**Kick-off: remote-controlled X-ray room**

Radiology departments want one room for fluoroscopy and plain radiographs, run mostly from behind the lead glass. We will build a remote-controlled tilting X-ray table with its own tube and detector, a ceiling-hung tube stand, a wall detector stand and a holder for a spare grid. Plan for 250 rooms a year.

**Patient**
- 230 kg, lying or standing on a foot rest. Supporting parts follow IEC 60601-1, with a factor of 4 on tensile strength.
- Table surface down to 550 mm for transfers and up to 1.0 m for staff.
- Level to upright in 20 s; head-down to 40°.
- Remote compression of the abdomen, never above 200 N.
- Wherever a part comes down, leave 120 mm for a foot or stop on contact.

**Imaging at the table**
- Any part of a 2 m patient lying down, without moving them on the table; 300 mm of movement across.
- Oblique views of 35° either way, anywhere along the travel.
- Source-to-detector distance up to 1.5 m.
- Table surface within 100 mm of the detector's face, with no more than 1.0 mm aluminium equivalent in table structure between them.

**Rest of the room**
- Ceiling tube moved by hand: 3 m along the room, 1.5 m up and down.
- Wall detector centre from 0.5 to 1.5 m above the floor, and able to lie level.

**Given interfaces**
- Room 6 x 4.5 m, structural ceiling at 3.8 m.
- Detectors 500 x 490 x 45 mm, field 430 x 430 mm.
- Supply 230 V, 20 A. The X-ray generator has its own cabinet and supply.
- Installed mass up to 2,000 kg without the generator.

We are a sheet-metal and machining shop. We do not lay up composites.

The designer's answer:

**Low for a wheelchair, then upright**

The surface must come down to 550 mm, yet a table over 2 m long must stand on end. A scissor lift underneath loses at once: with the top at 500 mm, the detector and frame fill the space down to about 170 mm. A fixed tilt axis loses too. The lower corner of the table's end lies 1,075 mm along and 440 mm below the axis, so it sweeps a radius of √(1,075² + 440²) = 1,162 mm. With 120 mm for a foot, the axis must be near 1,285 mm during the tilt.

So I carry the table from one pedestal behind it, with the tilt axis on a lift. The axis is 610 mm high at the bottom and rises by 675 mm, which takes the surface from 500 to 1,175 mm.

The price is a cantilever. I estimate 985 kg of moving parts; with the patient that is 1,215 kg, or 11.9 kN. At about 1 m from the posts this gives 12 kN m. Two S355 hollow posts of 250 x 100 x 10 mm see about 20 MPa beside their 90 mm cable holes. Two size 35 rails with four blocks guide the saddle.

A 40 x 10 ball screw lifts it. It needs 11.9 kN x 10 mm / (2π x 0.9) = 21 N m, and the gearmotor gives 24 N m. A safety nut backs the screw, and the motor has a spring brake.

**The tilt joint**

A linear actuator cannot sensibly cover 135° with a useful lever at both ends. I use a four-point slewing ring with 62 teeth of module 8 and a 12-tooth pinion. The patient, run out by 800 mm, gives 2,256 N x 0.8 m = 1.8 kN m; with tabletop and column off to the same side I estimate 4.6 kN m. At the 248 mm pitch radius that is 18.5 kN. With a form factor near 3.95, the root sees 18,500 x 3.95 / (43 x 8) = 212 MPa, a factor of 4.2 on 42CrMo4 at 900 MPa.

The worm gearmotor gives 1,060 N m, or about 4.9 kN m at the ring after losses. At 5 rpm it turns the table at 5.8°/s. A roller bearing beyond the gearbox supports the pinion shaft.

**Keeping the beam on the detector**

At 1.5 m of source distance, a tube under the top would need over a metre below the patient, which a 500 mm surface does not leave. The ceiling tube cannot follow a tilting table precisely. The table's tube therefore rides above the patient, on a column that tilts with the frame.

Column and detector run on opposite faces of one steel box beam, each on two size 25 rails with a rack, over 1,130 mm, of which the controller gives the column the middle 980 mm. With the table upright the column unit hangs on its drive: 235 kg x 9.81 = 2.3 kN, against 70 N m / 22.5 mm = 3.1 kN.

For oblique views the column swings about an axis 415 mm high, 4 mm above the detector's face, so the central ray stays on the detector. I estimate 1.5 kN m at worst. On an 86-tooth, module 4 ring that is 8.7 kN and 215 MPa, again a factor of 4.2. The motor's 340 N m become 1.95 kN m before losses.

A telescoping inner column, driven by a 20 x 10 screw, puts the tube's axis 1,221 to 1,571 mm from the detector. The compression cone folds out of the column's housing, and a strain gauge on its lever stops it at 155 N.

**A top with nothing in the picture**

A drive under the middle of the tabletop would cast a shadow. I put its screw in the rear side trough and run the top on twelve rollers along its edges. The screw is held by thrust bearings at both ends, so it hangs in tension at every tilt. Upright, patient and slide together stay below (230 + 150) x 9.81 = 3.7 kN; the screw gives 4 kN.

The panel is a bought 10 mm carbon sandwich, 0.55 mm aluminium equivalent. A flat carbon sheet below it, 0.15 mm, keeps fluids and hands out of the drives. The top moves 1,600 mm along and 350 mm across.

**Cables through turning joints**

Cables fixed close to the tilt axis would be wrung. I clamp them on the screw shelf and again on the hub, with about 960 mm free between: 135° / 0.96 m = 141°/m, for cables rated at 180°/m. They pass loosely through an acetal liner on the axis. The tube's cables stand in a free loop between two glands, and column and detector each have a cable carrier.

**The two stands**

The ceiling tube is moved by hand, so low mass and balance matter more than power. Aluminium rails and a bridge carry a four-section extruded telescope with a spring balancer. The bridge passes 48 mm under the ceiling. The wall detector runs on two rails inside an extruded mast, with a 950 N screw drive.

**How the pieces are made**

At 250 a year, frames are laser-cut plate and sawn hollow section. The rail seats on posts and beam carry 1.5 mm of stock and are milled after welding, because welding would pull finished seats out of line. Covers are folded sheet. The large rounded shells are vacuum-formed ABS with 3° of draft; small fascia ends and cone halves are injection-moulded. Long constant sections are extruded. Motors, rings, rails, screws, tubes and detectors are bought.

**Putting it together**

The pedestal is anchored first, then takes its rails, screw and saddle. The tilt ring follows, and the table frame, built aside, bolts to it. Then come detector, column with its tube, cross slide and tabletop, and then the covers of table and pedestal. The ceiling stand, the wall stand and the grid holder go up last. Cable clamps are closed with the table level. Pedestal panels unscrew for access to the drives, and the grids slide out by hand.

**Check against the brief**

- Patient, 230 kg: drives sized for it; the factor of 4 is still to be worked out for tabletop and foot rest, then proved by load test. The tilt teeth drop just below 4 at the motor's rated 4.9 kN m and the swing teeth to 3.3 at 1.9 kN m, so the controller must hold the lower torques. Both loads are estimates within a tenth of that limit, to be worked out from final masses.
- Surface height: met, 500 to 1,175 mm.
- Tilt: 45° head-down, met. Level to upright takes 15.5 s from a raised table. From the lowest place the tilt must wait about 2 s for the lift, so the 20 s, with ramps, are to be tested.
- Compression: missed. The gauge stops the cone at 155 N, to be tested, but the drive is rated at 225 N, with a peak of twice that, so the limit depends on that gauge. A slip clutch between gearmotor and screw must keep the force, the cone's own weight included, below 200 N even with the gauge dead; its setting is to be worked out, as it must still lift the cone. The fold drive can also press with 90 N m / 0.525 m = 171 N, twice that at peak; it needs its own clutch. I estimate cone and slide at 70 N; upright, that weight does not press, so there the cone gives less than 200 - 70 = 130 N.
- Foot room: about 122 mm in tilt with the top centred. Under the level table the lowest bumper comes down to 47 mm, so contact must stop the lift there; to be tested. Upright it is missed: with the column at mid-travel but swung 40° footward, the middle of the tube's end comes within 1,285 - 1,567 x sin 40° - 235 x cos 40° = 98 mm of the floor, and its lower edge within about 50 mm. The controller must limit swing, column and tabletop by height; the limits are to be worked out, and the buyer asked about the oblique views this costs. The wall detector keeps 561 - 436 = 125 mm.
- Lying coverage: met. The beam reaches 1,290 mm either side of the tabletop's middle, with the column stopping at 490 mm. Upright, the foot-end run is shortened and a tall patient's head is out of reach; the wall stand takes those views.
- Movement across: met, 350 mm.
- Oblique views: missed near the head end, where the column's cable carrier shortens the swing. Elsewhere, with the table level, the column swings 40° either way. The controller stops it at 490 mm either side of the middle, because 75 mm further out the rail hoods would leave it only 20° outward; lying coverage holds at 490 + 800 = 1,290 mm, but upright views lose those 75 mm. The buffers stand at 565 mm, so a column that is swung out depends on the controller to miss the hoods; they must move in by 75 mm, on shorter rails. The carrier needs more links, their number to be worked out.
- Source distance: to be tested. The tube's axis reaches 1,571 mm, but the focus lies lower; if it is level with the arm's axis, 67 mm down, the distance is 1,504 mm. At the low end the column's cable carrier binds with the tube's axis at 1,246 mm, 25 mm before the column's stop; the longer carrier must free this too.
- Surface to detector: met, 89 mm. Attenuation: met, 0.70 mm.
- Ceiling tube: met, 3,330 mm along and 1,704 mm vertically.
- Wall detector: met, centre from 439 to 1,694 mm, tilting to 90°.
- Room: met, 1,850 + 3,450 = 5,300 mm long with the top run out and about 3.5 m wide; the bridge clears the ceiling.
- Supply: not shown yet. Lift and tilt together take 2.3 kW of motor output and 0.48 kW for the 24 V supply, within 4.6 kW, but the drives' losses and power factor must be added to see whether the current stays within 20 A. All twelve motors add up to 5.3 kW, so the controller must not run every axis at full load at once.
- Mass: met at 1,680 kg, partly estimated.

On the first article I will watch the cable arch, which brushes the two gearmotors, the ceiling head's hose at the end of its turn, and the ceiling carriage's buffers, which just bottom at full speed and must give way to larger ones. I will also measure the lift blocks' seats on the saddle, which are not milled after welding; they need stock and a finishing cut like the posts'. The arch holds the tube's 75 kV cables, so a smooth guide must keep it off both gearmotors and still let it twist; its shape is to be tried over the full lift and tilt.

The model below still lacks both slip clutches, the cable guide, the column's longer carrier and moved buffers, the saddle's milled seats and the larger carriage buffers. I will not release it without all of them.

design.py (build123d, millimetres) builds the pieces and their assembly, and ends with product, the parts list, where each made piece names the folder of its shop programs. Part 1 of 7:

FILE: design.py
"""Remote-controlled X-ray table with its ceiling tube stand, wall stand and grid holder.

x runs from the pedestal to the table's front edge, y from head to foot, z up from the floor.
Pieces that stand once are laid out on the stations below and then given an origin of their own;
gears, rails, motors and fasteners are built about their axes.
"""

import math
from collections import Counter, defaultdict
from contextlib import contextmanager
from functools import cache, wraps
from typing import NamedTuple

from build123d import *


X, Y, Z = Vector(1, 0, 0), Vector(0, 1, 0), Vector(0, 0, 1)
ADD, CUT, KEEP = Mode.ADD, Mode.SUBTRACT, Mode.INTERSECT
SIDES = (-1, 1)

STEEL, SHEET, GEAR_STEEL = "structural steel S355", "steel DC01", "alloy steel 42CrMo4"
ALU, ALU_SHEET, PROFILE = "aluminium 6061-T6", "aluminium 5052-H32", "aluminium 6063-T6"
WHITE, LIGHT, GREY, LILAC = "#f2f3f1 paint", "#d8dcda paint", "#b9c1c9 paint", "#aeb4c9 paint"
BLUE, DARK, BLACK = "#8ea2d6 paint", "#4a4f57 paint", "#17181b paint"
BLUE_PLASTIC, SILVER = "#8ea2d6 plastic", "anodised aluminium"

PITCH = {3: 0.5, 4: 0.7, 5: 0.8, 6: 1, 8: 1.25, 10: 1.5, 12: 1.75, 16: 2}  # ISO metric coarse
CLEARANCE = {3: 3.4, 4: 4.5, 5: 5.5, 6: 6.6, 8: 9, 10: 11, 12: 13.5, 16: 17.5}
CAP_HEAD = {3: 5.5, 4: 7, 5: 8.5, 6: 10, 8: 13, 10: 16, 12: 18, 16: 24}
CAP, BUTTON, SUNK = "ISO4762", "ISO7380", "ISO10642"
KEY = {10: (3, 1.4), 14: (5, 2.3), 20: (6, 2.8), 25: (8, 3.3)}  # DIN 6885: width, depth in the hub
SPLINES, SPLINE_W, SPLINE_D = 8, 8, 48  # ISO 14, 8 x 42 x 48


# ---------------------------------------------------------------- features

def frame(at, z=Z, x=None):
    """A place whose z points along z."""
    z = Vector(z).normalized()
    return Location(Plane(Vector(at), Vector(x) if x is not None else (Y if abs(z.X) > 0.9 else X - z * z.X), z))


def turned_about(at, axis, angle=180):
    return Pos(at) * Location((0, 0, 0), tuple(axis), angle) * Pos(-Vector(at))


def moved(place, point):
    return (place * Pos(point)).position


def aimed(place, way):
    return moved(place, way) - place.position


def both(a, b):
    return (-b, -a), (a, b)


def circle_of(count, diameter, first=0.0):
    turns = [math.radians(first + k * 360 / count) for k in range(count)]
    return [(diameter / 2 * math.cos(a), diameter / 2 * math.sin(a)) for a in turns]


def outline(corners):
    """A closed figure through (u, v) or (u, v, corner radius)."""
    ends = []
    for k, corner in enumerate(corners):
        a, b, c = (Vector(*p[:2]) for p in (corners[k - 1], corner, corners[(k + 1) % len(corners)]))
        radius = corner[2] if len(corner) > 2 else 0
        if not radius:
            ends.append((b,))
            continue
        u, v = (a - b).normalized(), (c - b).normalized()
        half = math.acos(u.dot(v)) / 2
        run = radius / math.tan(half)
        ends.append((b + u * run, b + (u + v).normalized() * (radius / math.sin(half) - radius), b + v * run))
    edges = []
    for before, here in zip(ends[-1:] + ends, ends):
        if (here[0] - before[-1]).length > 1e-5:
            edges.append(Edge.make_line(before[-1], here[0]))
        if len(here) == 3:
            edges.append(Edge.make_three_point_arc(*here))
    return Face(Wire(edges))


def oblong(u, v, radius=0):
    return [(u[0], v[0], radius), (u[1], v[0], radius), (u[1], v[1], radius), (u[0], v[1], radius)]


def slab(axis, span, corners, mode=ADD):
    """An outline extruded along x (drawn in y, z), y (in x, z) or z (in x, y)."""
    plane = {"x": Plane.YZ.offset(min(span)), "y": Plane.XZ.offset(-max(span)), "z": Plane.XY.offset(min(span))}[axis]
    extrude(plane * outline(corners), abs(span[1] - span[0]), dir=plane.z_dir, mode=mode)


def block(x, y, z, mode=ADD):
    with Locations((sum(x) / 2, sum(y) / 2, sum(z) / 2)):
        Box(*(abs(b - a) for a, b in (x, y, z)), mode=mode)


def rods(points, way, diameter, length, mode=ADD):
    with Locations(*[frame(p, way) for p in points]):
        Cylinder(diameter / 2, length, align=(Align.CENTER, Align.CENTER, Align.MIN), mode=mode)


def rod(at, way, diameter, length, mode=ADD):
    rods([at], way, diameter, length, mode)


def holes(points, way, diameter, depth):
    rods(points, way, diameter, depth, CUT)


def hole(at, way, diameter, depth):
    rods([at], way, diameter, depth, CUT)


def revolved(profile, points=((0, 0, 0),), way=Z, mode=ADD):
    """A profile of (radius, height) turned about way, at each of the points."""
    body = Solid.revolve(Plane.XZ * outline(profile), 360, Axis.Z)
    add([frame(p, way) * body for p in points], mode=mode)


def ring(bore, outside, z, mode=ADD):
    revolved(oblong((bore / 2, outside / 2), z), mode=mode)


def rounded(corners):
    """An open path through (x, y, z) or (x, y, z, radius): the points and headings where its straights and bends meet."""
    points = [Vector(*c[:3]) for c in corners]
    ways = [(b - a).normalized() for a, b in zip(points, points[1:])]
    marks = [(points[0], ways[0])]
    for corner, p, u, v in zip(corners[1:], points[1:], ways, ways[1:]):
        run = corner[3] * math.tan(math.radians(u.get_angle(v)) / 2)
        marks += [(p - u * run, u), (p + v * run, v)]
    return marks + [(points[-1], ways[-1])]


def path(corners):
    marks = rounded(corners)
    return Wire([Edge.make_tangent_arc(a, u, b) if k % 2 else Edge.make_line(a, b) for k, ((a, u), (b, _)) in enumerate(zip(marks, marks[1:]))])


def shifted(line, by):
    """An open line of corners, moved to its left."""
    points = [Vector(*p[:2]) for p in line]
    lefts = [Z.cross((b - a).normalized()) for a, b in zip(points, points[1:])]
    return [(q.X, q.Y) for q in (p + (m + n) * (by / (1 + m.dot(n))) for p, m, n in zip(points, lefts[:1] + lefts, lefts + lefts[-1:]))]


def wall(line, thickness, radius):
    """The section of a strip that lies left of a line; corners have an inside radius, their own or the common one."""
    near, far = [p[:2] for p in line], shifted(line, thickness)
    for k in range(1, len(line) - 1):
        a, b, c = (Vector(*p[:2]) for p in line[k - 1:k + 2])
        inside = line[k][2] if len(line[k]) > 2 else radius
        left = (b - a).cross(c - b).Z > 0
        near[k], far[k] = (*near[k], inside + thickness * left), (*far[k], inside + thickness * (not left))
    return near + far[::-1]


def strip(line, thickness):
    """The section of a strip about a line whose corners have their middle radius."""
    edge = shifted(line, -thickness / 2)
    return wall([(*p, c[2] - thickness / 2) if len(c) > 2 else p for p, c in zip(edge, line)], thickness, 0)


def folded(axis, span, line, thickness, radius=None):
    slab(axis, span, wall(line, thickness, radius or thickness))


def flange(a, b, out, up, length, thickness):
    """Bends a leg up from the sheet's edge a to b (on its outer face); the leg's outside lies two thicknesses further out."""
    a, b, out, up = Vector(a), Vector(b), Vector(out).normalized(), Vector(up)
    section = wall([(-0.5, 0), (2 * thickness, 0), (2 * thickness, length)], thickness, thickness)
    extrude(Plane(a, out, out.cross(up)) * outline(section), (b - a).length, dir=(b - a).normalized())


def box_tube(axis, span, u, v, thickness):
    slab(axis, span, oblong(u, v, 2 * thickness))
    slab(axis, span, oblong((u[0] + thickness, u[1] - thickness), (v[0] + thickness, v[1] - thickness), thickness), CUT)


class Screws(NamedTuple):
    """A set of like screws: where their heads bear, and the way that they point."""
    kind: str
    d: int
    length: int
    way: Vector
    heads: list

    def at(self, *places):
        return self._replace(way=aimed(places[0], self.way), heads=[moved(place, p) for place in places for p in self.heads])


def clear(*sets):
    """Clearance holes, countersunk where the screw asks for it."""
    for s in sets:
        radius = CLEARANCE[s.d] / 2
        if s.kind == SUNK:
            rim = 1.12 * s.d + 0.05
            revolved([(0, 0), (rim, 0), (radius, rim - radius), (radius, s.length + 12), (0, s.length + 12)], s.heads, s.way, CUT)
        else:
            holes(s.heads, s.way, 2 * radius, s.length + 12)


def counterbore(s, depth):
    holes(s.heads, -s.way, CAP_HEAD[s.d] + 1, depth)


def tap(*sets):
    """Tapped right through a plate or a wall."""
    for s in sets:
        holes(s.heads, s.way, s.d, s.length + 12)


def tap_blind(*sets):
    for s in sets:
        pitch = PITCH[s.d]
        core, deep = round(s.d - pitch + 0.01, 1) / 2, s.length + math.ceil(2 * pitch)
        floor = deep + math.ceil(2 * pitch)
        revolved([(0, 0), (s.d / 2, 0), (s.d / 2, deep), (core, deep), (core, floor), (0, floor + 0.6 * core)], s.heads, s.way, CUT)


def threads(s, start, end, home=Vector()):
    """The tapped holes that a bought part has for these screws, from start to end under their heads."""
    return [{"male": False, "d": s.d, "pitch": PITCH[s.d], "from": tuple(Vector(p) + s.way * start - home), "to": tuple(Vector(p) + s.way * end - home)} for p in s.heads]


def thread(male, d, pitch, z):
    return {"male": male, "d": d, "pitch": pitch, "from": (0, 0, z[0]), "to": (0, 0, z[1])}


# ---------------------------------------------------------------- pieces and their entries

PIECES = {}


def piece(name, entry, laid_out):
    """Gives a function its name in the parts list. A piece that is laid out on the stations gets its origin at its middle."""
    def register(build):
        @cache
        @wraps(build)
        def make():
            part = build()
            make.home = Vector(*(round(v) for v in part.bounding_box().center())) if laid_out else Vector()
            with BuildPart() as centred:
                add(Pos(-make.home) * part, clean=False)
            PIECES[name] = {key: value(make.home) if callable(value) else value for key, value in entry.items()}
            return centred.part
        make.title = name
        return make
    return register


def made(name, material, finish, laid_out=True, **words):
    return piece(name, {"folder": name.lower().replace(" ", "_"), "material": material, "finish": finish, **words}, laid_out)


def bought(name, sold_as, finish, grams, laid_out=True, material="steel", **words):
    return piece(name, {"bought": sold_as, "material": material, "finish": finish, "grams": grams, **words}, laid_out)


# Every laser blank is brushed and every sawn end deburred; the break is drawn on the covers and plates that a hand runs along
EDGE_BREAK = 0.3


def deburred(thickness, notch=0):
    """Breaks the cut edges on both faces of a sheet, but for screw holes and the notches between flanges. The sheet as cut is its blank."""
    def finish(build):
        @wraps(build)
        def make():
            with BuildPart() as p:
                add(build())
                skin = Counter(e for f in p.faces() if 2 * f.area > thickness * sum(e.length for e in f.edges()) for e in f.edges())
                hidden = lambda e: e.length < notch if e.geom_type == GeomType.LINE else e.is_closed and 2 * e.radius < 8
                chamfer([e for e, faces in skin.items() if faces == 1 and not hidden(e)], EDGE_BREAK)
            return p.part
        make.blank = build
        return make
    return finish


# ---------------------------------------------------------------- standard parts and bought units

@cache
def screw(kind, d, length):  # precoated with thread lock
    @piece(f"{ {CAP: 'Cap', BUTTON: 'Button', SUNK: 'Countersunk'}[kind]} screw M{d}x{length}", {"bought": f"{kind} M{d}x{length}"}, False)
    def make_screw():
        shank = [(d / 2, 0.1 * d - length), (0.4 * d, -length), (0, -length)]
        head = {CAP: [(0, d), (CAP_HEAD[d] / 2 - 0.1 * d, d), (CAP_HEAD[d] / 2, 0.9 * d), (CAP_HEAD[d] / 2, 0), (d / 2, 0)],
                BUTTON: [(0, 0.55 * d), (0.4 * d, 0.55 * d), (0.8 * d, 0.25 * d), (0.88 * d, 0.08 * d), (0.88 * d, 0), (d / 2, 0)],
                SUNK: [(0, 0), (1.12 * d, 0), (d / 2, -0.62 * d)]}[kind]
        with BuildPart() as p:
            revolved(head + shank)
            with BuildSketch(Plane.XY.offset(head[0][1])):
                RegularPolygon(d * (0.45 if kind == CAP else 0.34), 6)
            extrude(amount=-0.4 * d, mode=CUT)
        return p.part
    return make_screw


@cache
def spacer(d, length):
    @bought(f"Spacer M{d}x{length}", f"spacer sleeve {CLEARANCE[d]} x {2 * d + 2} x {length}", "zinc steel", round(0.025 * d * d * length), False)
    def make_spacer():
        with BuildPart() as p:
            ring(CLEARANCE[d], 2 * d + 2, (0, length))
        return p.part
    return make_spacer


@cache
def standoff(d, length):
    ends = [thread(True, d, PITCH[d], (0, -d)), thread(False, d, PITCH[d], (length, length - 2.4 * d))]

    @bought(f"Standoff M{d}x{length}", f"hexagon standoff male-female M{d} x {length}", "zinc steel", round(0.016 * d * d * length), False, threads=ends)
    def make_standoff():
        with BuildPart() as p:
            with BuildSketch():
                RegularPolygon(0.8 * d, 6, major_radius=False)
            extrude(amount=length)
            rod((0, 0, 0), -Z, d, d)
            hole((0, 0, length), -Z, d, 2.4 * d)
        return p.part
    return make_standoff


NUT = {4: (7, 3.2), 5: (8, 4.7)}  # ISO 4032


@cache
def nut(d):
    flats, height = NUT[d]

    @piece(f"Nut M{d}", {"bought": f"ISO4032 M{d}"}, False)
    def make_nut():
        with BuildPart() as p:
            with BuildSketch():
                RegularPolygon(flats / 2, 6, major_radius=False)
                Circle(d / 2, mode=CUT)
            extrude(amount=height)
        return p.part
    return make_nut


@bought("Fine nut M10", "hexagon nut ISO 8673 M10 x 1", "zinc steel", 11, False, threads=[thread(False, 10, 1, (0, 8.4))])
def make_fine_nut():
    with BuildPart() as p:
        with BuildSketch():
            RegularPolygon(8, 6, major_radius=False)
            Circle(5, mode=CUT)
        extrude(amount=8.4)
    return p.part


WIDE_WASHER = {4: (4.3, 12, 1), 5: (5.3, 15, 1.2)}  # ISO 7093


@cache
def washer(d):
    bore, outside, thickness = WIDE_WASHER[d]

    @bought(f"Washer M{d}", f"wide washer {bore} x {outside} x {thickness}", "zinc steel", 1, False)
    def make_washer():
        with BuildPart() as p:
            ring(bore, outside, (0, thickness))
        return p.part
    return make_washer


GROMMET, GROMMET_WALL = 16, 5


@cache
def grommet(d=GROMMET, thickness=GROMMET_WALL, bore=7):
    @bought(f"Grommet {d}x{thickness}", f"rubber grommet for a hole of {d} in {thickness} of wall, bore {bore}", "black rubber", round(d / 5), False, "rubber")
    def make_grommet():
        neck, lip = d / 2, d / 2 + 2
        with BuildPart() as p:
            revolved([(bore / 2, 3), (lip, 3, 2), (lip, 0), (neck, 0), (neck, -thickness), (lip - 1, -thickness), (neck - 1, -thickness - 3), (bore / 2, -thickness - 3)])
        return p.part
    return make_grommet


CLIP_SHEET, CLIP_HEIGHT = 1.5, 18.2


def clip_screws(width):
    return Screws(BUTTON, 5, 10, -Z, [(0, s * (width / 2 + 10), CLIP_SHEET) for s in SIDES])


@cache
def cable_clip(width):
    """A saddle over cables that run along x."""
    @bought(f"Cable clamp {width}", f"rubber-lined saddle cable clamp, {width} x 16 inside", "zinc steel", 20, False)
    def make_cable_clip():
        half, top = width / 2 + CLIP_SHEET, CLIP_HEIGHT + CLIP_SHEET
        with BuildPart() as p:
            block((-10, 10), (-half - 15, half + 15), (0, CLIP_SHEET))
            slab("x", (-10, 10), [(-half, 0), (half, 0), (half, top, 3), (-half, top, 3)])
            slab("x", (-10, 10), oblong((-width / 2, width / 2), (CLIP_SHEET, CLIP_HEIGHT), 1.5), CUT)
            clear(clip_screws(width))
        return p.part
    return make_cable_clip


GLAND_HOLE, GLAND_NECK, GLAND_FLANGE, GLAND_H = 48, 8, 4, 12
GLAND_SCREWS = Screws(CAP, 4, 12, -Z, [(0, s * 36, GLAND_FLANGE) for s in SIDES])
BUNDLE_R, BUNDLE_CORES = 12, {0: 12, 120: 16, 240: 16}  # the tube's three cables: their circle's radius, and their diameters by angle


@bought("Split gland", f"split strain-relief cable gland with flange, for a hole of {GLAND_HOLE}; its insert grips two cables of 16 and one of 12", "#d8dcda plastic", 45, False, "PA6")
def make_split_gland():
    with BuildPart() as p:
        revolved([(0, -GLAND_NECK), (GLAND_HOLE / 2 - 0.2, -GLAND_NECK, 1), (GLAND_HOLE / 2 - 0.2, 0), (28, 0), (28, GLAND_H, 4), (0, GLAND_H)])
        slab("z", (0, GLAND_FLANGE), oblong((-10, 10), (-44, 44), 8))
        for angle, d in BUNDLE_CORES.items():
            hole((*circle_of(1, 2 * BUNDLE_R, angle)[0], GLAND_H), -Z, d, GLAND_H + GLAND_NECK)
        clear(GLAND_SCREWS)
    return p.part


STUD_H = 12


@bought("Earth stud", "weld stud M6 with toothed washer, nut and earth tabs 6.3", "brass", 7, False)
def make_earth_stud():
    with BuildPart() as p:
        revolved([(0, 0), (6, 0), (6, 3), (5, 3), (5, 8), (3, 8), (3, STUD_H), (0, STUD_H)])
    return p.part


DOWEL, DOWEL_SEAT, DOWEL_SLIP = 10, 9.98, 10.02
DOWEL_SLOT = 12  # the second dowel of a pair lies in a radial slot: its flanks carry the torque, its length takes up the pitch's error


@cache
def dowel(length):
    @bought(f"Dowel {DOWEL}x{length}", f"hardened dowel pin {DOWEL} m6 x {length}", "ground steel", round(0.6 * length), False)  # ISO 8734
    def make_dowel():
        radius, edge = DOWEL / 2, DOWEL / 10
        with BuildPart() as p:
            revolved([(0, 0), (radius - edge, 0), (radius, edge), (radius, length - edge), (radius - edge, length), (0, length)])
        return p.part
    return make_dowel


EDGE_UNIT = "self-adhesive, normally closed contact chain"


@cache
def sensing_edge(length, width, height):
    """It lies along x and is stuck on at z = 0."""
    @bought(f"Safety bumper {length}x{width}", f"pressure-sensitive foam bumper {length} x {width} x {height}, {EDGE_UNIT}", "#9da3ab rubber",
            round(0.0003 * length * width * height), False, "rubber")
    def make_sensing_edge():
        radius = min(6, width / 3)
        with BuildPart() as p:
            slab("x", (-length / 2, length / 2), [(-width / 2, 0), (width / 2, 0), (width / 2, height, radius), (-width / 2, height, radius)])
        return p.part
    return make_sensing_edge


BUFFER_STUD, SMALL_BUFFER, LARGE_BUFFER = 8, (20, 20), (30, 35)


@cache
def buffer(d, height):
    @bought(f"Buffer {d}", f"rubber buffer {d} x {height} with M6 stud", "black rubber", round(0.0014 * d * d * height), False, "rubber",
            threads=[thread(True, 6, 1, (0, -BUFFER_STUD))])
    def make_buffer():
        with BuildPart() as p:
            revolved([(0, -BUFFER_STUD), (3, -BUFFER_STUD), (3, 0), (d / 2, 0), (d / 2, height, 2), (0, height)])
        return p.part
    return make_buffer


@cache
def bearing(code, sort, bore, outside, width):
    """The two rings of a bearing, standing on z = 0."""
    sold_as, split = f"{code} {sort}, {bore} x {outside} x {width}", bore + 0.4 * (outside - bore)
    grams = round(0.0022 * (outside ** 2 - bore ** 2) * width)

    @bought(f"Bearing {code} inner", sold_as, "ground steel", grams, False)
    def make_inner_ring():
        with BuildPart() as p:
            ring(bore, split, (0, width))
        return p.part

    @bought(f"Bearing {code} outer", sold_as, "ground steel", grams, False)
    def make_outer_ring():
        with BuildPart() as p:
            ring(split + 0.1, outside, (0, width))
        return p.part
    return make_inner_ring, make_outer_ring


BUSH_SEAT = {12: 14, 15: 17, 20: 23}  # ISO 3547


@cache
def bush(bore, length):
    @bought(f"Bush {bore}x{length}", f"wrapped plain bush {bore} x {BUSH_SEAT[bore]} x {length}, PTFE lined", "bronze", round(0.006 * (BUSH_SEAT[bore] ** 2 - bore ** 2) * length), False, "bronze")
    def make_bush():
        with BuildPart() as p:
            ring(bore + 0.06, BUSH_SEAT[bore] + 0.05, (0, length))
        return p.part
    return make_bush


SEAT = 1.5  # by which the seats of rails and racks are milled down after welding


class Rail(NamedTuple):
    width: float
    height: float
    pitch: float
    screw: int
    screw_length: int
    sink: float
    top: float
    gap: float
    block_width: float
    block_length: float
    holes: tuple
    thread: int
    deep: float
    kg_per_m: float
    grams: int
    buffer: tuple


RAIL_20 = Rail(20, 17.5, 60, 5, 16, 8.5, 30, 4.6, 44, 78, (36, 32), 5, 8, 2.2, 300, SMALL_BUFFER)
RAIL_25 = Rail(23, 22, 60, 6, 22, 9, 40, 5.5, 48, 84, (35, 35), 6, 10, 3.2, 510, LARGE_BUFFER)
RAIL_35 = Rail(34, 29, 80, 8, 25, 12, 55, 7.5, 70, 138, (72, 50), 8, 14, 6.3, 1900, LARGE_BUFFER)


# Where a drive and a hanging weight push together, the buffers face the rail blocks from steel blocks beyond the rails' ends
BUFFER_BLOCK_L, BUFFER_BLOCK_W, BUFFER_SEAT = 48, 28, frame((0, 0, 18), -X)
BUFFER_BLOCK_SCREWS = Screws(CAP, 6, 30, -Z, [(u, 0, 21) for u in (22, 38)])


class Guide:
    """Like profile rails side by side. seats lie under the middle of their blocks; x of a rail runs along, z stands up."""

    def __init__(self, name, size, seats, along, up, blocks, travel, end_blocks=False):
        self.name, self.size, self.blocks, self.travel, self.along, self.up = name, size, blocks, travel, along, up
        self.places = [frame(seat, up, along) for seat in seats]
        self.ends = (min(blocks) + travel[0] - size.block_length / 2, max(blocks) + travel[1] + size.block_length / 2)
        self.stations = [k * size.pitch for k in range(-30, 30) if self.ends[0] + 10 < k * size.pitch < self.ends[1] - 10]
        self.screws = self.rail_screws(self.stations)
        self.buffers = Screws(CAP, 6, BUFFER_STUD, -Z, [(end + s * size.buffer[0] / 2, 0, 0) for end, s in zip(self.ends, SIDES)]).at(*self.places)
        self.end_blocks = end_blocks
        self.end_places = [place * frame((end + s * size.buffer[1], 0, 0), Z, X * s) for place in self.places for end, s in zip(self.ends, SIDES)]
        self.end_screws = BUFFER_BLOCK_SCREWS.at(*self.end_places)
        self.corners = [(i * size.holes[0] / 2, j * size.holes[1] / 2) for i in SIDES for j in SIDES]

    def rail_screws(self, stations):
        size = self.size
        return Screws(CAP, size.screw, size.screw_length, -Z, [(s, 0, size.height - size.sink) for s in stations]).at(*self.places)

    def covered(self, shift=0):
        """The stations that lie under a block."""
        return [s for s in self.stations if any(abs(s - b - shift) < self.size.block_length / 2 + 7 for b in self.blocks)]

    def block_screws(self, grip, length, kind=CAP):
        heads = [(b + u, v, self.size.top + grip) for b in self.blocks for u, v in self.corners]
        return Screws(kind, self.size.thread, length, -Z, heads).at(*self.places)

    def section(self, play):
        w, h = self.size.width / 2 + play, self.size.height
        half = [(w, -play), (w, 0.45 * h), (w - 0.14 * h, 0.58 * h), (w - 0.14 * h, 0.68 * h), (w, 0.8 * h), (w, h + play)]
        return half + [(-u, v) for u, v in half[::-1]]

    @cache
    def pieces(self):
        size, length = self.size, self.ends[1] - self.ends[0]
        sold_as = f"profile rail and carriages, {size.width} wide, {length:.0f} long"
        tapped = Screws(CAP, size.thread, 0, -Z, [(u, v, size.top) for u, v in self.corners])

        @bought(f"{self.name} rail", sold_as, "ground steel", round(size.kg_per_m * length), False)
        def make_rail():
            with BuildPart() as p:
                slab("x", self.ends, self.section(0))
                tops = [(s, 0, size.height) for s in self.stations]
                holes(tops, -Z, CLEARANCE[size.screw], size.height)
                holes(tops, -Z, CAP_HEAD[size.screw] + 1, size.sink)
            return p.part

        @bought(f"{self.name} block", sold_as, "ground steel", size.grams, False, threads=threads(tapped, 0, size.deep))
        def make_block():
            half, wide = size.block_length / 2, size.block_width / 2
            with BuildPart() as p:
                block((13 - half, half - 13), (-wide, wide), (size.gap, size.top))
                block((-half, half), (1 - wide, wide - 1), (size.gap, size.top - 2))  # end caps with wipers
                slab("x", (-half, half), self.section(0.05), CUT)
                holes(tapped.heads, -Z, size.thread, size.deep)
            return p.part
        return make_rail, make_block


class Gear(NamedTuple):
    """Involute teeth of 20 degrees on z = 0 to width, one of them on +x."""
    module: float
    teeth: int
    width: float
    bore: float = 0
    keys: int = 1
    recess: float = 0  # the end washer lies this deep in its face
    shift: float = 0  # of the profile, in modules

    @property
    def radius(self):
        return self.module * self.teeth / 2

    @property
    def reach(self):
        """Its share of the distance between the axes."""
        return self.radius + self.shift * self.module

    @property
    def backlash(self):
        return 0.05 * self.module

    def cut(self, z=0):
        pressure = math.radians(20)
        base, root, tip = self.radius * math.cos(pressure), self.reach - 1.25 * self.module, self.reach + self.module
        thickness = (math.pi / 2 + 2 * self.shift * math.tan(pressure)) * self.module - self.backlash / 2
        involute = lambda a: math.tan(a) - a
        half = lambda r: thickness / 2 / self.radius + involute(pressure) - involute(math.acos(min(base / r, 1)))
        low = max(base, root + 0.3 * self.module)
        at = lambda k, r, side, out=0: Vector(r, 0, z).rotate(Axis.Z, math.degrees(2 * math.pi * k / self.teeth + side * (half(max(r, low)) + out * self.module / r)))
        fillet_ = lambda k, side: Edge.make_three_point_arc(at(k, root, side, 0.36), at(k, root + 0.3 * (low - root), side, 0.09), at(k, low, side))
        marks = (low, self.reach, tip) if self.module > 3 and base > root else (low, tip)  # the flanks of a coarse pinion take two arcs
        flank = lambda k, side: [Edge.make_three_point_arc(*(at(k, r, side) for r in (a, (a + b) / 2, b))) for a, b in zip(marks, marks[1:])]
        edges = []
        for k in range(self.teeth):
            edges += [fillet_(k, -1), *flank(k, -1), Edge.make_line(at(k, tip, -1), at(k, tip, 1)), *flank(k, 1),
                      fillet_(k, 1), Edge.make_line(at(k, root, 1, 0.36), at(k + 1, root, -1, 0.36))]
        extrude(Face(Wire(edges)), self.width, dir=Z)


def splines(play=0.0):
    """The section of a splined shaft's ribs, or of their grooves."""
    with BuildSketch(mode=Mode.PRIVATE) as star:
        for k in range(SPLINES // 2):
            Rectangle(SPLINE_D - 2 * play, SPLINE_W - play, rotation=360 / SPLINES * k)
    return star.sketch.face()


def keyed(bore, z, mode, play=0.0, keys=1):
    """A shaft with its key on +x, a second one opposite or splines all round, or the bore for it."""
    rod((0, 0, z[0]), Z, bore, z[1] - z[0], mode)
    low, high = z[0] + 10 * play, z[1] - 10 * play
    if keys == SPLINES:
        extrude(Pos(0, 0, low) * splines(play), high - low, dir=Z, mode=mode)
    else:
        width, depth = KEY[bore]
        reach = bore / 2 + depth - play
        block((-reach if keys == 2 else 0, reach), (-width / 2, width / 2), (low, high), mode)


def pinion(gear):
    gear.cut()
    keyed(gear.bore, (0, gear.width), CUT, keys=gear.keys)
    if gear.recess:
        hole((0, 0, gear.width), -Z, gear.bore + 10, gear.recess)


def rack(module, length, face, back):
    """A rack along x with its pitch line on z = 0, teeth up and a gap at x = 0."""
    pitch, slope = math.pi * module, math.tan(math.radians(20))
    gap, count = pitch / 4 + 0.0125 * module, int((length / 2 - module * 2) // pitch)
    flanks = [(gap + slope * module, module), (gap - slope * 1.25 * module, -1.25 * module)]
    teeth = [(k * pitch + side * u, v) for k in range(count, -count - 1, -1) for side, pair in ((1, flanks), (-1, flanks[::-1])) for u, v in pair]
    slab("y", (-face / 2, face / 2), [(-length / 2, -back), (length / 2, -back), (length / 2, module), *teeth, (-length / 2, module)])


WASHER_H = 6


def end_screw(bore):
    return Screws(SUNK, 4, 12, -Z, [(0, 0, 4)]) if bore < 15 else Screws(SUNK, 6, 16, -Z, [(0, 0, WASHER_H)])


def end_washer(bore):
    rod((0, 0, 0), Z, bore + 8, end_screw(bore).heads[0][2])
    clear(end_screw(bore))


class Motor(NamedTuple):
    """A servo gearmotor with spring brake and absolute encoder. Its face lies on z = 0, its case below; the plug points down, or to +x on a motor with an elbow."""
    name: str
    sold_as: str
    grams: int
    flange: float
    circle: float
    d: int
    pilot: float
    length: float
    shaft: float
    seat: float = 0  # where the pinion bears, or how far a hollow output stands out of the face
    gear: Gear = None
    elbow: tuple = None  # a motor along +x: its offset, diameter and end
    through: bool = False  # its flange has clearance holes
    shoulder: float = 6  # by which the output is thicker than its end
    open_back: bool = False  # the worm wheel's shaft runs right through the gearbox and ends flush with its back

    def corners(self, z):
        return [(u, v, z) for u, v in circle_of(4, self.circle, 45)]

    def screws(self, grip, length, kind=CAP):
        return Screws(kind, self.d, length, -Z, self.corners(grip))

    def socket(self, place, way):
        """Where the hybrid cable leaves the angled plug, which is turned to face that way."""
        plug = (self.elbow[2] + 13, self.elbow[0], self.elbow[1] / 2 - self.length) if self.elbow else (0, 0, -self.length - 13)
        return tuple(moved(place, plug) + way * 9)

    @cache
    def pieces(self):
        half, journal, lip = self.flange / 2, self.shaft + self.shoulder, 10 if self.through else 2.5 * self.d
        hollow, reach = not self.gear, self.length if self.open_back or self.elbow and not self.gear else 34
        tapped = [] if self.through else threads(self.screws(0, 0), 0, lip)

        @bought(f"{self.name} gearmotor", self.sold_as, "#30343a paint", self.grams, False, "aluminium", threads=tapped)
        def make_case():
            with BuildPart() as p:
                slab("z", (-lip, 0), oblong((-half, half), (-half, half), 0.08 * self.flange if self.circle > self.flange else 0.3 * self.flange))
                if self.elbow:
                    offset, diameter, end = self.elbow
                    slab("z", (-self.length, -lip), oblong((3 - half, half - 3), (min(3 - half, offset - diameter / 2), max(half - 3, offset + diameter / 2)), half / 3))
                    revolved([(0, 0), (diameter / 2 - 1, 0), (diameter / 2 - 1, 0.7 * end), (diameter / 2 - 3, 0.7 * end), (diameter / 2 - 3, end, 4),
                              (9, end), (9, end + 24), (0, end + 24)], [(0, offset, diameter / 2 - self.length)], X)
                else:
                    steps = [(half - 1, -lip), (half - 1, -0.38 * self.length), (half - 3, -0.38 * self.length), (half - 3, -0.75 * self.length),
                             (half - 1.5, -0.75 * self.length), (half - 1.5, -self.length, 3), (9, -self.length), (9, -self.length - 24)]
                    revolved([(0, -lip), *steps, (0, -self.length - 24)])  # gearbox, motor, brake and encoder, plug
                rod((0, 0, 0), Z, self.pilot - 0.04, 3)
                hole((0, 0, 3), -Z, journal + 0.1, reach + 3)
                hole((0, 0, -7.95), -Z, journal + 6.1, 6.1)  # the output's bearing
                holes(self.corners(0), -Z, CLEARANCE[self.d] if self.through else self.d, lip)
            return p.part

        end = 0 if hollow else self.seat + self.gear.width - self.gear.recess - 0.5
        tip = [] if hollow else threads(end_screw(self.shaft)._replace(heads=[(0, 0, end)]), 0, 14)

        @bought(f"{self.name} output", self.sold_as, "bright steel", round(0.006 * (journal ** 2 - hollow * self.shaft ** 2) * (reach + max(end, self.seat))), False, threads=tip)
        def make_output():
            with BuildPart() as p:
                rod((0, 0, -reach), Z, journal + 0.02, reach + self.seat)  # m5
                rod((0, 0, -8), -Z, journal + 6, 6)
                if hollow:
                    keyed(self.shaft, (-reach + 2 * (not self.elbow), self.seat), CUT)
                else:
                    rod((0, 0, self.seat), Z, self.shaft, end - self.seat)
                    keyed(self.shaft, (self.seat, end), ADD, 0.1, self.gear.keys)
                    hole((0, 0, end), -Z, end_screw(self.shaft).d, 14)
            return p.part
        return make_case, make_output


class ScrewDrive(NamedTuple):
    """A ball screw that hangs in a double-row bearing under a hollow-shaft gearmotor. Its shoulder lies on z = 0, its thread below."""
    diameter: float
    lead: float
    bearing: tuple
    lock: tuple  # outside diameter, height, pitch
    nut: tuple  # body, its length, flange, flats, flange's thickness, bolt circle, thread, first hole's angle
    housing: float
    port: float
    motor: Motor
    extra: str = ""

    @property
    def bolts(self):
        return Screws(CAP, self.motor.d, self.housing + 10 + (20 if self.motor.d > 6 else 10), -Z, self.motor.corners(self.housing + 10))

    def nut_holes(self, z):
        radius, angle = self.nut[5] / 2, math.radians(self.nut[7])
        return [(i * radius * math.cos(angle), j * radius * math.sin(angle), z) for i in SIDES for j in SIDES]

    @property
    def nut_screws(self):
        return Screws(CAP, self.nut[6], 20, Z, self.nut_holes(-self.nut[4]))

    def cut_housing(self):
        half, (outside, width) = self.motor.flange / 2, self.bearing[3:]
        block((-half, half), (-half, half), (0, self.housing))
        hole((0, 0, 0), Z, outside, width)
        hole((0, 0, 0), Z, self.motor.pilot, self.housing)
        clear(self.bolts)

    @cache
    def lock_nut(self):
        journal, (outside, height, pitch) = self.bearing[2], self.lock

        @bought(f"Lock nut M{journal}", f"lock nut M{journal} x {pitch} with locking screw", "blackened steel", round(0.004 * outside ** 2 * height), False,
                threads=[thread(False, journal, pitch, (0, height))])
        def make_lock_nut():
            with BuildPart() as p:
                revolved([(journal / 2, 0), (journal / 2 + 3, 0), (outside / 2, 2), (outside / 2, height), (journal / 2, height)])
                with PolarLocations(outside / 2, 4):
                    Box(4, 4, 4 * height, mode=CUT)
            return p.part
        return make_lock_nut

    @cache
    def pieces(self, name, length, tail=0, tapped=False, stretched=False):
        sold_as = f"ball screw and nut {self.diameter} x {self.lead}, thread {length} long{self.extra}" + ", with safety nut and two bearing ends" * stretched
        journal, width, (body, long, flange_d, flats, thick, _, d, _) = self.bearing[2], self.bearing[4], self.nut
        neck = width + self.lock[1] + 1
        tail = neck if stretched else tail
        ends = [(neck, width - 1)] + [(-length - neck, 1 - length - width)] * stretched

        @bought(f"{name} screw", sold_as, "bright steel", round(0.0058 * self.diameter ** 2 * length), False, threads=[thread(True, journal, self.lock[2], end) for end in ends])
        def make_screw():
            with BuildPart() as p:
                rod((0, 0, 0), -Z, self.diameter, length)
                rod((0, 0, -length - tail), Z, journal, length + tail + neck)
                rod((0, 0, neck), Z, self.motor.shaft, self.housing - neck)
                keyed(self.motor.shaft, (self.housing, self.housing + 28), ADD, 0.1)
            return p.part

        @bought(f"{name} nut", sold_as, "grey steel", round(0.0045 * body ** 2 * long), False,
                threads=threads(self.nut_screws, 0, thick) if tapped else [])
        def make_nut():
            with BuildPart() as p:
                ring(self.diameter + 0.1, flange_d, (-thick, 0))
                block((-flange_d, flange_d), (-flats / 2, flats / 2), (-thick, 0), KEEP)
                ring(self.diameter + 0.1, body - 0.04, (0, long))
                holes(self.nut_holes(0), -Z, d if tapped else CLEARANCE[d], thick)
            return p.part
        return make_screw, make_nut


class Slewing(NamedTuple):
    """A sealed slewing ring with a toothed outer ring. Along z its rings are staggered by step, the outer one lying further out if step is positive."""
    name: str
    gear: Gear
    bore: float
    race: float
    width: float
    step: float
    d: int
    circles: tuple  # count, diameter and first angle of the inner and the outer bolts
    grams: tuple  # of the inner and the outer ring
    dowels: tuple  # the angles of the inner and the outer ring's dowels, on their bolt circles; the ring's maker cuts their seats to order
    sink: float  # the depth of the counterbores in the ring that is bolted down
    extra: str = ""

    def pins(self, outer, z, place=Pos()):
        return [moved(place, (*circle_of(1, self.circles[outer][1], angle)[0], z)) for angle in self.dowels[outer]]

    def bolts(self, outer, z, length):
        return Screws(CAP, self.d, length, -Z, [(u, v, z) for u, v in circle_of(*self.circles[outer])])

    @cache
    def pieces(self):
        sold_as = f"slewing ring, four-point contact, bore {self.bore}, {self.gear.teeth} teeth of module {self.gear.module}{self.extra}"

        def one(outer):
            free = outer == (self.step > 0)  # the ring that stands proud is tapped, the other is bolted down
            z = (abs(self.step) * free, abs(self.step) * free + self.width)
            bolts = self.bolts(outer, z[1], 0)

            @bought(f"{self.name} ring {'outer' if outer else 'inner'}", sold_as, "blackened steel", self.grams[outer], False,
                    threads=threads(bolts, 0, self.width) if free else [])
            def make_ring():
                groove = (self.width + abs(self.step)) / 2
                with BuildPart() as p:
                    if outer:
                        self.gear.cut(z[0] if free else z[1] - self.gear.width)
                        rod((0, 0, z[0]), Z, 2 * self.gear.radius - 4 * self.gear.module, self.width)
                        hole((0, 0, z[0]), Z, self.race + 0.1, self.width)
                        ring(self.race, self.race + 8.1, (groove - 4.05, groove + 4.05), CUT)
                    else:
                        ring(self.bore, self.race, z)
                        ring(self.race, self.race + 8, (groove - 4, groove + 4))  # the row of balls
                    holes(bolts.heads, -Z, self.d if free else CLEARANCE[self.d], self.width)
                    pins = self.pins(outer, z[1])
                    if len(pins) == 2:
                        with BuildSketch(Plane(pins.pop())) as slot:
                            SlotOverall(DOWEL_SLOT, DOWEL_SLIP, rotation=self.dowels[outer][1])
                        extrude(slot.sketch, -self.width, mode=CUT)
                    holes(pins, -Z, DOWEL_SLIP, self.width)
                    if not free:
                        holes(bolts.heads, -Z, CAP_HEAD[self.d] + 1, self.sink)
                return p.part
            return make_ring
        return one(False), one(True)


TILT_PINION, SWING_PINION = Gear(8, 12, 43, 42, keys=SPLINES, recess=WASHER_H, shift=0.5), Gear(4, 15, 40, 25, keys=2, shift=0.5)
TRAVEL_PINION, FOLD_PINION, FOLD_WHEEL = Gear(2.5, 18, 26, 20), Gear(2, 17, 12, 14, keys=2), Gear(2, 45, 15)
SERVO = "servo gearmotor with brake and absolute encoder"
LIFT_MOTOR = Motor("Lift", f"planetary {SERVO}, 1.1 kW, 8:1, 24 N m", 13000, 120, 140, 10, 54, 290, 20, through=True, shoulder=10)
SCREW_MOTOR = Motor("Screw", f"planetary {SERVO}, 400 W, 6:1, 7.2 N m", 2200, 56, 66, 4, 29, 135, 10, through=True, shoulder=8)
CONE_MOTOR = SCREW_MOTOR._replace(name="Cone", sold_as=f"planetary {SERVO}, brake with hand release, 30 W, 6:1, 0.4 N m", grams=1100, length=100)

TILT_MOTOR = Motor("Tilt", f"worm {SERVO}, 1.2 kW at 1500 rpm, 300:1, 1060 N m, splined output", 28000, 190, 184, 10, 90, 135, 42, 68, TILT_PINION, (75, 116, 370), shoulder=8, open_back=True)
SWING_MOTOR = Motor("Swing", f"right-angle planetary {SERVO}, 600 W, 300:1, 340 N m, tapered roller output bearings for 15 kN", 8500, 100, 100, 8, 75, 165, 25, 23, SWING_PINION, (0, 72, 200))
TRAVEL_MOTOR = Motor("Travel", f"planetary {SERVO}, 600 W, 47:1, 70 N m", 5200, 80, 90, 6, 55, 190, 20, 27, TRAVEL_PINION)
CROSS_MOTOR = Motor("Cross", f"hollow-shaft worm {SERVO}, 120 W, 150:1, 28 N m", 3400, 90, 90, 6, 40, 70, 20, 31, None, (15, 60, 190), shoulder=10)
FOLD_MOTOR = Motor("Fold", f"planetary {SERVO}, 60 W, 280:1, 35 N m", 1300, 56, 56, 4, 40, 105, 14, 7, FOLD_PINION)
MAST_MOTOR = SCREW_MOTOR._replace(name="Mast", sold_as=f"planetary {SERVO}, 100 W, 6:1, 1.7 N m", grams=1400, length=110)
BUCKY_HUB = Gear(0, 0, 20, 25, keys=2)  # a keyed hub without teeth
BUCKY_MOTOR = Motor("Bucky", f"two-stage worm {SERVO}, 90 W, 1200:1, 120 N m", 4200, 90, 76, 6, 50, 70, 25, 10, BUCKY_HUB, (15, 60, 190))
LIFT_SCREW = ScrewDrive(40, 10, ("3206", "sealed double-row angular contact ball bearing", 30, 62, 24), (45, 9, 1.5), (63, 119, 93, 70, 14, 78, 8, 15), 50, 52, LIFT_MOTOR, ", with safety nut")
SMALL_SCREW = ScrewDrive(20, 10, ("3202", "sealed double-row angular contact ball bearing", 15, 35, 16), (25, 9, 1), (36, 40, 58, 44, 10, 47, 5, 30), 35, 28, SCREW_MOTOR)
TILT_RING = Slewing("Tilt", Gear(8, 62, 43), 310, 392, 48, 3, 12, ((12, 350, 15), (12, 440, 15)), (14400, 21600), ((0, 180), (0, 180)), 13,
                    ", 43 wide, of tempered 42CrMo4, flanks and roots induction-hardened to 52 HRC")
SWING_RING = Slewing("Swing", Gear(4, 86, 40), 120, 200, 45, -3, 8, ((6, 150, 0), (8, 250, 22.5)), (7000, 20500), ((30, 210), (0, 180)), 24,
                     ", 40 wide, of tempered 42CrMo4, flanks and roots induction-hardened to 52 HRC")


@made("Tilt pinion", GEAR_STEEL, "blackened steel", False)
def make_tilt_pinion():
    with BuildPart() as p:
        pinion(TILT_PINION)
    return p.part


@made("Swing pinion", GEAR_STEEL, "blackened steel", False)
def make_swing_pinion():
    with BuildPart() as p:
        pinion(SWING_PINION)
    return p.part


@made("Travel pinion", GEAR_STEEL, "blackened steel", False)
def make_travel_pinion():
    with BuildPart() as p:
        pinion(TRAVEL_PINION)
    return p.part


@made("Fold pinion", GEAR_STEEL, "blackened steel", False)
def make_fold_pinion():
    with BuildPart() as p:
        pinion(FOLD_PINION)
    return p.part


@made("Tilt washer", "steel C45", "blackened steel", False)
def make_tilt_washer():
    with BuildPart() as p:
        end_washer(TILT_PINION.bore)
    return p.part


@made("Pinion washer", "steel C45", "blackened steel", False)
def make_pinion_washer():
    with BuildPart() as p:
        end_washer(SWING_PINION.bore)
    return p.part


@made("Fold washer", "steel C45", "blackened steel", False)
def make_fold_washer():
    with BuildPart() as p:
        end_washer(FOLD_PINION.bore)
    return p.part


@made("Buffer block", STEEL, "zinc steel", False)
def make_buffer_block():
    with BuildPart() as p:
        block((0, BUFFER_BLOCK_L), (-BUFFER_BLOCK_W / 2, BUFFER_BLOCK_W / 2), (0, BUFFER_BLOCK_W))
        clear(BUFFER_BLOCK_SCREWS)
        counterbore(BUFFER_BLOCK_SCREWS, BUFFER_BLOCK_W)
        tap_blind(Screws(CAP, 6, BUFFER_STUD, X, [BUFFER_SEAT.position]))
    return p.part


@made("Lift bearing housing", ALU, SILVER, False)
def make_lift_bearing_housing():
    with BuildPart() as p:
        LIFT_SCREW.cut_housing()
    return p.part


@made("Screw bearing housing", ALU, SILVER, False)
def make_screw_bearing_housing():
    with BuildPart() as p:
        SMALL_SCREW.cut_housing()
    return p.part


# ---------------------------------------------------------------- pedestal

PED_X, PED_Y, SEAM_Z, SKIN = (-1345, -985), 510, 1210, 1.5
PED_MID = sum(PED_X) / 2
PED_TURN = turned_about((PED_MID, 0, 0), Z)
SHOULDER_Z, CAP_R, CAP_SLOPE = 1256, 778, 38
DOOR_Y, DOOR_CROWN, SLOT_Y, SLOT_TOP = 345, 1305, 55, 1403
VENT_D, VENT_PITCH, VENT_ROWS = 28, 43, (126, 171, 236, 281, 1019, 1064, 1129, 1174)
BASE_H, POST_X, POST_Y, POST_W, POST_TOP = 20, (-1330, -1080), 230, 100, 1374
LIFT_TRAVEL, LIFT_X, SHELF_X, SHELF_Z, FORK_Z = 675, -1235, (-1322, -1168), (955, 980), (150, 175)  # the table's end stays 120 above the floor at every tilt
BAY_Y, BAY_Z, BAY_SHEET = 292, (25, 1195), 5
BAY_FLIP = turned_about((0, 0, sum(BAY_Z) / 2), X)
BAY_ROWS, BAY_COLUMNS = (470, 750), (-1285, -1210, -1135, -1060)
POST_WAY_X, POST_WAYS, POST_OUTLET = -1150, (110, 610), (-1260, 760)  # cables run inside the posts; those to the lift leave by the outlet
EAR, MODULE_W, MODULE_D = 100, 66, 130  # from the middle of a module to its screws, its width and depth

LIFT_GUIDE = Guide("Lift", RAIL_35, [(POST_X[1], s * POST_Y, 500) for s in SIDES], Z, X, (-280, 95), (0, LIFT_TRAVEL))
POST_SHOULDER = POST_Y - RAIL_35.width / 2
LIFT_STACK = frame((LIFT_X, 0, SHELF_Z[1]), Z, X)
LIFT_NUT = frame((LIFT_X, 0, FORK_Z[0]), Z, Y)
ANCHORS = [(x, s * y, BASE_H) for x, y in ((-1290, 345), (-1040, 345), (-860, 295), (-690, 295)) for s in SIDES]
SHELF_SCREWS = Screws(CAP, 12, 50, -Z, [(x, s * 160, SHELF_Z[1]) for x in (-1295, -1195) for s in SIDES])
BAY_SCREWS = Screws(CAP, 8, 25, -Y, [(x, BAY_Y + BAY_SHEET, z) for x in (-1290, -1120) for z in (335, 885)])
INLET_X, INLET_TOP, GLAND_X, GLAND_Y = (-1338, -1278), 110, -1332, (34, 66)
INLET_SCREWS = Screws(CAP, 6, 20, -Z, [(sum(INLET_X) / 2, s * 105, BASE_H + 5) for s in SIDES])
BOARD, BOARD_HOLES = 1.6, [(i * 45, j * 25) for i in SIDES for j in SIDES]  # the circuit boards are 100 x 60
BOARD_SCREWS = Screws(CAP, 3, 12, -Z, [(u, v, BOARD) for u, v in BOARD_HOLES])
SAFETY_AT = frame((-1110, BAY_Y + BAY_SHEET + 6, 750), Y, X)
EDGE_BOARD_AT = Pos(0, 0, 210) * SAFETY_AT
DRIVES_PLUG, ROOM_PLUG = (-6, 23), (-28, 23)  # on the safety board
SAFETY_SCREWS = BOARD_SCREWS.at(SAFETY_AT, EDGE_BOARD_AT)
PANEL_ROWS = (100, 610, 1120)
RETURN_SCREWS = Screws(BUTTON, 4, 6, -X, [(PED_X[1], s * (DOOR_Y + 20), z) for s in SIDES for z in PANEL_ROWS])
DOOR_SCREWS = Screws(BUTTON, 4, 6, -X, [(PED_X[1], s * (DOOR_Y - 23), z) for s in SIDES for z in PANEL_ROWS])
CAP_SCREWS = Screws(BUTTON, 4, 6, -Y, [(PED_MID + s * 105, PED_Y, SEAM_Z + 23) for s in SIDES])
ROLL_AT = (frame((PED_X[1] - 23, 0, BASE_H), Z, Y), frame((PED_X[1] - SKIN, 0, SLOT_TOP + 19), -X, Y))  # the rolls of the slot's two blinds
ROLL_D, ROLL_HALF, ROLL_SCREWS = 28, 64, Screws(CAP, 4, 12, -Z, [(s * 73, 0, 2) for s in SIDES])
LOOP_CLIP_Y, MOTOR_CLIP_Y = 110, -68  # the clamps of the seven cables to the table, and of the two to the lift and tilt gearmotors
SHELF_CLIPS = {width: frame((SHELF_X[0], y, sum(SHELF_Z) / 2), -X, Z) for width, y in ((90, LOOP_CLIP_Y), (32, MOTOR_CLIP_Y))}
# Earth studs
MAIN_EARTH, BASE_EARTH = Pos(-1220, 40, BASE_H), Pos(-1220, 140, BASE_H)
REAR_EARTH, CAP_EARTH = frame((PED_X[0] + SKIN, 140, 70), X), frame((PED_X[0] + SKIN, 330, 1230), X)
POST_EARTH = {s: frame((-1200, s * (POST_Y + POST_W / 2), 1230), Y * s) for s in SIDES}
SIDE_EARTH = {s: frame((-1200, s * (PED_Y - SKIN), 1096), -Y * s) for s in SIDES}
FRONT_EARTH = {s: frame((PED_X[1] - SKIN, s * 290, 1215), -X) for s in SIDES}


def ear_screws(spots):
    return Screws(CAP, 4, 8, -Y, [(x, BAY_Y + BAY_SHEET + 3, z + s * EAR) for x, z in spots for s in SIDES])


@made("Base plate", STEEL, DARK)
@deburred(BASE_H)
def make_base_plate():
    half = [(PED_X[0] + 8, 500, 10), (PED_X[1] - 8, 500, 10), (PED_X[1] - 8, 340, 10), (-645, 340, 40)]
    with BuildPart() as p:
        slab("z", (0, BASE_H), half + [(x, -y, r) for x, y, r in half[::-1]])
        slab("z", (0, BASE_H), oblong((-940, -740), (-230, 230), 60), CUT)
        slab("z", (0, BASE_H), oblong((PED_X[0] - 20, GLAND_X + 14), (GLAND_Y[0] - 8, GLAND_Y[1] + 8), 12), CUT)  # the 75 kV cables rise from the floor duct
        holes(ANCHORS, -Z, 22, BASE_H)  # for M16 floor anchors
        tap(INLET_SCREWS, ROLL_SCREWS.at(ROLL_AT[0]))
    return p.part


@made("Post", STEEL, DARK)
def make_post():
    with BuildPart() as p:
        box_tube("z", (BASE_H, POST_TOP), [x + SEAT for x in POST_X], (POST_Y - POST_W / 2, POST_Y + POST_W / 2), 10)
        block((POST_X[1], POST_X[1] + SEAT), (POST_SHOULDER, POST_Y + POST_W), (BASE_H, POST_TOP), CUT)  # the rail's seat and shoulder
        holes([(POST_WAY_X, POST_Y - POST_W / 2, z) for z in POST_WAYS] + [(POST_OUTLET[0], POST_Y - POST_W / 2, POST_OUTLET[1])], Y, 90, POST_W)
        tap(LIFT_GUIDE.screws, LIFT_GUIDE.buffers, BAY_SCREWS, BAY_SCREWS.at(Pos(0, 2 * POST_Y, 0) * BAY_FLIP))
    return p.part


@made("Head plate", STEEL, DARK)
def make_head_plate():
    reach = POST_Y + POST_W / 2 - 5
    with BuildPart() as p:
        slab("z", (POST_TOP, POST_TOP + 12), oblong(POST_X, (-reach, reach), 20))
        hole((LIFT_X, 0, POST_TOP), Z, 150, 12)
        slab("z", (POST_TOP, POST_TOP + 12), oblong((POST_X[1] - 50, POST_X[1] + 30), (-105, -30), 15), CUT)  # room for the tilt gearmotor's plug
        holes([(sum(POST_X) / 2, s * POST_Y, POST_TOP) for s in SIDES], Z, 30, 12)  # vents and lifting holes
    return p.part


@made("Ledge", STEEL, DARK)
def make_ledge():
    with BuildPart() as p:
        block((-1315, -1175), (POST_Y - POST_W / 2 - 40, POST_Y - POST_W / 2), (SHELF_Z[0] - 30, SHELF_Z[0]))
        tap(SHELF_SCREWS)
    return p.part


@made("Screw shelf", STEEL, DARK)
def make_screw_shelf():
    with BuildPart() as p:
        slab("z", SHELF_Z, oblong(SHELF_X, (-178, 178), 8))
        hole((LIFT_X, 0, SHELF_Z[0]), Z, LIFT_SCREW.port, 25)
        clear(SHELF_SCREWS)
        tap(LIFT_SCREW.bolts.at(LIFT_STACK))
        tap_blind(*[clip_screws(width).at(place) for width, place in SHELF_CLIPS.items()])
    return p.part


def bay_slot(y, grow, mode):
    slab("y", y, oblong((POST_WAY_X - 60 - grow, POST_WAY_X + 60 + grow), (POST_WAYS[1] - 24 - grow, POST_WAYS[1] + 24 + grow), 20 + grow), mode)


@bought("Edge grommet", f"rubber edge grommet strip for {BAY_SHEET} of wall, 300 long", "black rubber", 12, material="rubber")
def make_edge_grommet():
    front = BAY_Y + BAY_SHEET
    with BuildPart() as p:
        bay_slot((BAY_Y - 2, BAY_Y), 1, ADD)
        bay_slot((BAY_Y, front), 0, ADD)
        bay_slot((front, front + 2), 3, ADD)
        bay_slot((BAY_Y - 2, front + 2), -3, CUT)
    return p.part


@made("Bay frame", ALU_SHEET, "aluminium")
def make_bay_frame():
    back, front, tip = PED_X[0] + SKIN, PED_X[1] - SKIN, DOOR_Y + 35
    with BuildPart() as p:
        folded("z", BAY_Z, [(back, tip), (back, BAY_Y), (front, BAY_Y), (front, tip)], BAY_SHEET, 8)
        clear(BAY_SCREWS)
        tap(RETURN_SCREWS, DOOR_SCREWS, RETURN_SCREWS.at(PED_TURN), DOOR_SCREWS.at(PED_TURN))
        tap(ear_screws([(x, z) for x in BAY_COLUMNS for z in BAY_ROWS]))
        tap(SAFETY_SCREWS)
        bay_slot((BAY_Y, BAY_Y + BAY_SHEET), 0, CUT)
    return p.part


@made("Side panel", SHEET, GREY)
@deburred(SKIN)
def make_side_panel():
    with BuildPart() as p:
        folded("z", (5, SEAM_Z), [(PED_X[1], DOOR_Y + 1), (PED_X[1], PED_Y, 4), (PED_X[0], PED_Y, 4), (PED_X[0], DOOR_Y + 1)], SKIN)
        holes([(PED_MID + (k - 2.5) * VENT_PITCH, PED_Y, z) for k in range(6) for z in VENT_ROWS], -Y, VENT_D, SKIN)
        clear(RETURN_SCREWS, RETURN_SCREWS.at(PED_TURN))
    return p.part


@made("Cap strip", "mild steel S235", GREY)
def make_cap_strip():
    with BuildPart() as p:
        slab("y", (PED_Y - SKIN - 4, PED_Y - SKIN), oblong((PED_MID - 145, PED_MID + 145), (SEAM_Z - 18, SEAM_Z + 36), 4))
        tap(CAP_SCREWS)
    return p.part


@made("Rear panel", SHEET, GREY)
@deburred(SKIN)
def make_rear_panel():
    with BuildPart() as p:
        slab("x", (PED_X[0], PED_X[0] + SKIN), oblong((-DOOR_Y, DOOR_Y), (5, SEAM_Z), 2))
        slab("x", (PED_X[0], PED_X[0] + SKIN), oblong((-100, 100), (-20, 130), 15), CUT)  # the room's cables enter here
        clear(DOOR_SCREWS.at(PED_TURN))
    return p.part


def door_arch(mode, play=0):
    rise = DOOR_CROWN - SEAM_Z
    radius = (DOOR_Y ** 2 + rise ** 2) / (2 * rise)
    rod((PED_X[1] - SKIN, 0, DOOR_CROWN - radius), X, 2 * (radius + play), SKIN, mode)


@made("Front panel", SHEET, GREY)
@deburred(SKIN)
def make_front_panel():
    with BuildPart() as p:
        block((PED_X[1] - SKIN, PED_X[1]), (SLOT_Y, DOOR_Y), (SEAM_Z, DOOR_CROWN))
        door_arch(KEEP)
        block((PED_X[1] - SKIN, PED_X[1]), (SLOT_Y, DOOR_Y), (BASE_H + 2, SEAM_Z))
        clear(DOOR_SCREWS)
    return p.part


CAP_LINE = [(PED_Y, SEAM_Z + 1), (PED_Y, SHOULDER_Z, 12), (0, SHOULDER_Z + PED_Y * math.tan(math.radians(CAP_SLOPE)), CAP_R),
            (-PED_Y, SHOULDER_Z, 12), (-PED_Y, SEAM_Z + 1)]


@made("Cap roof", SHEET, GREY)
@deburred(SKIN)
def make_cap_roof():
    with BuildPart() as p:
        folded("x", PED_X, CAP_LINE, SKIN)
        clear(CAP_SCREWS, CAP_SCREWS.at(PED_TURN))
    return p.part


def gable(x):
    slab("x", x, wall(CAP_LINE, SKIN, SKIN)[len(CAP_LINE):])


@made("Front gable", SHEET, GREY)
def make_front_gable():
    with BuildPart() as p:
        gable((PED_X[1] - SKIN, PED_X[1]))
        door_arch(CUT, 1.5)
        slab("x", (PED_X[1] - SKIN, PED_X[1]), oblong((-SLOT_Y, SLOT_Y), (SEAM_Z, SLOT_TOP), 8), CUT)
    return p.part


@made("Rear gable", SHEET, GREY)
@deburred(SKIN)
def make_rear_gable():
    with BuildPart() as p:
        gable((PED_X[0], PED_X[0] + SKIN))
    return p.part
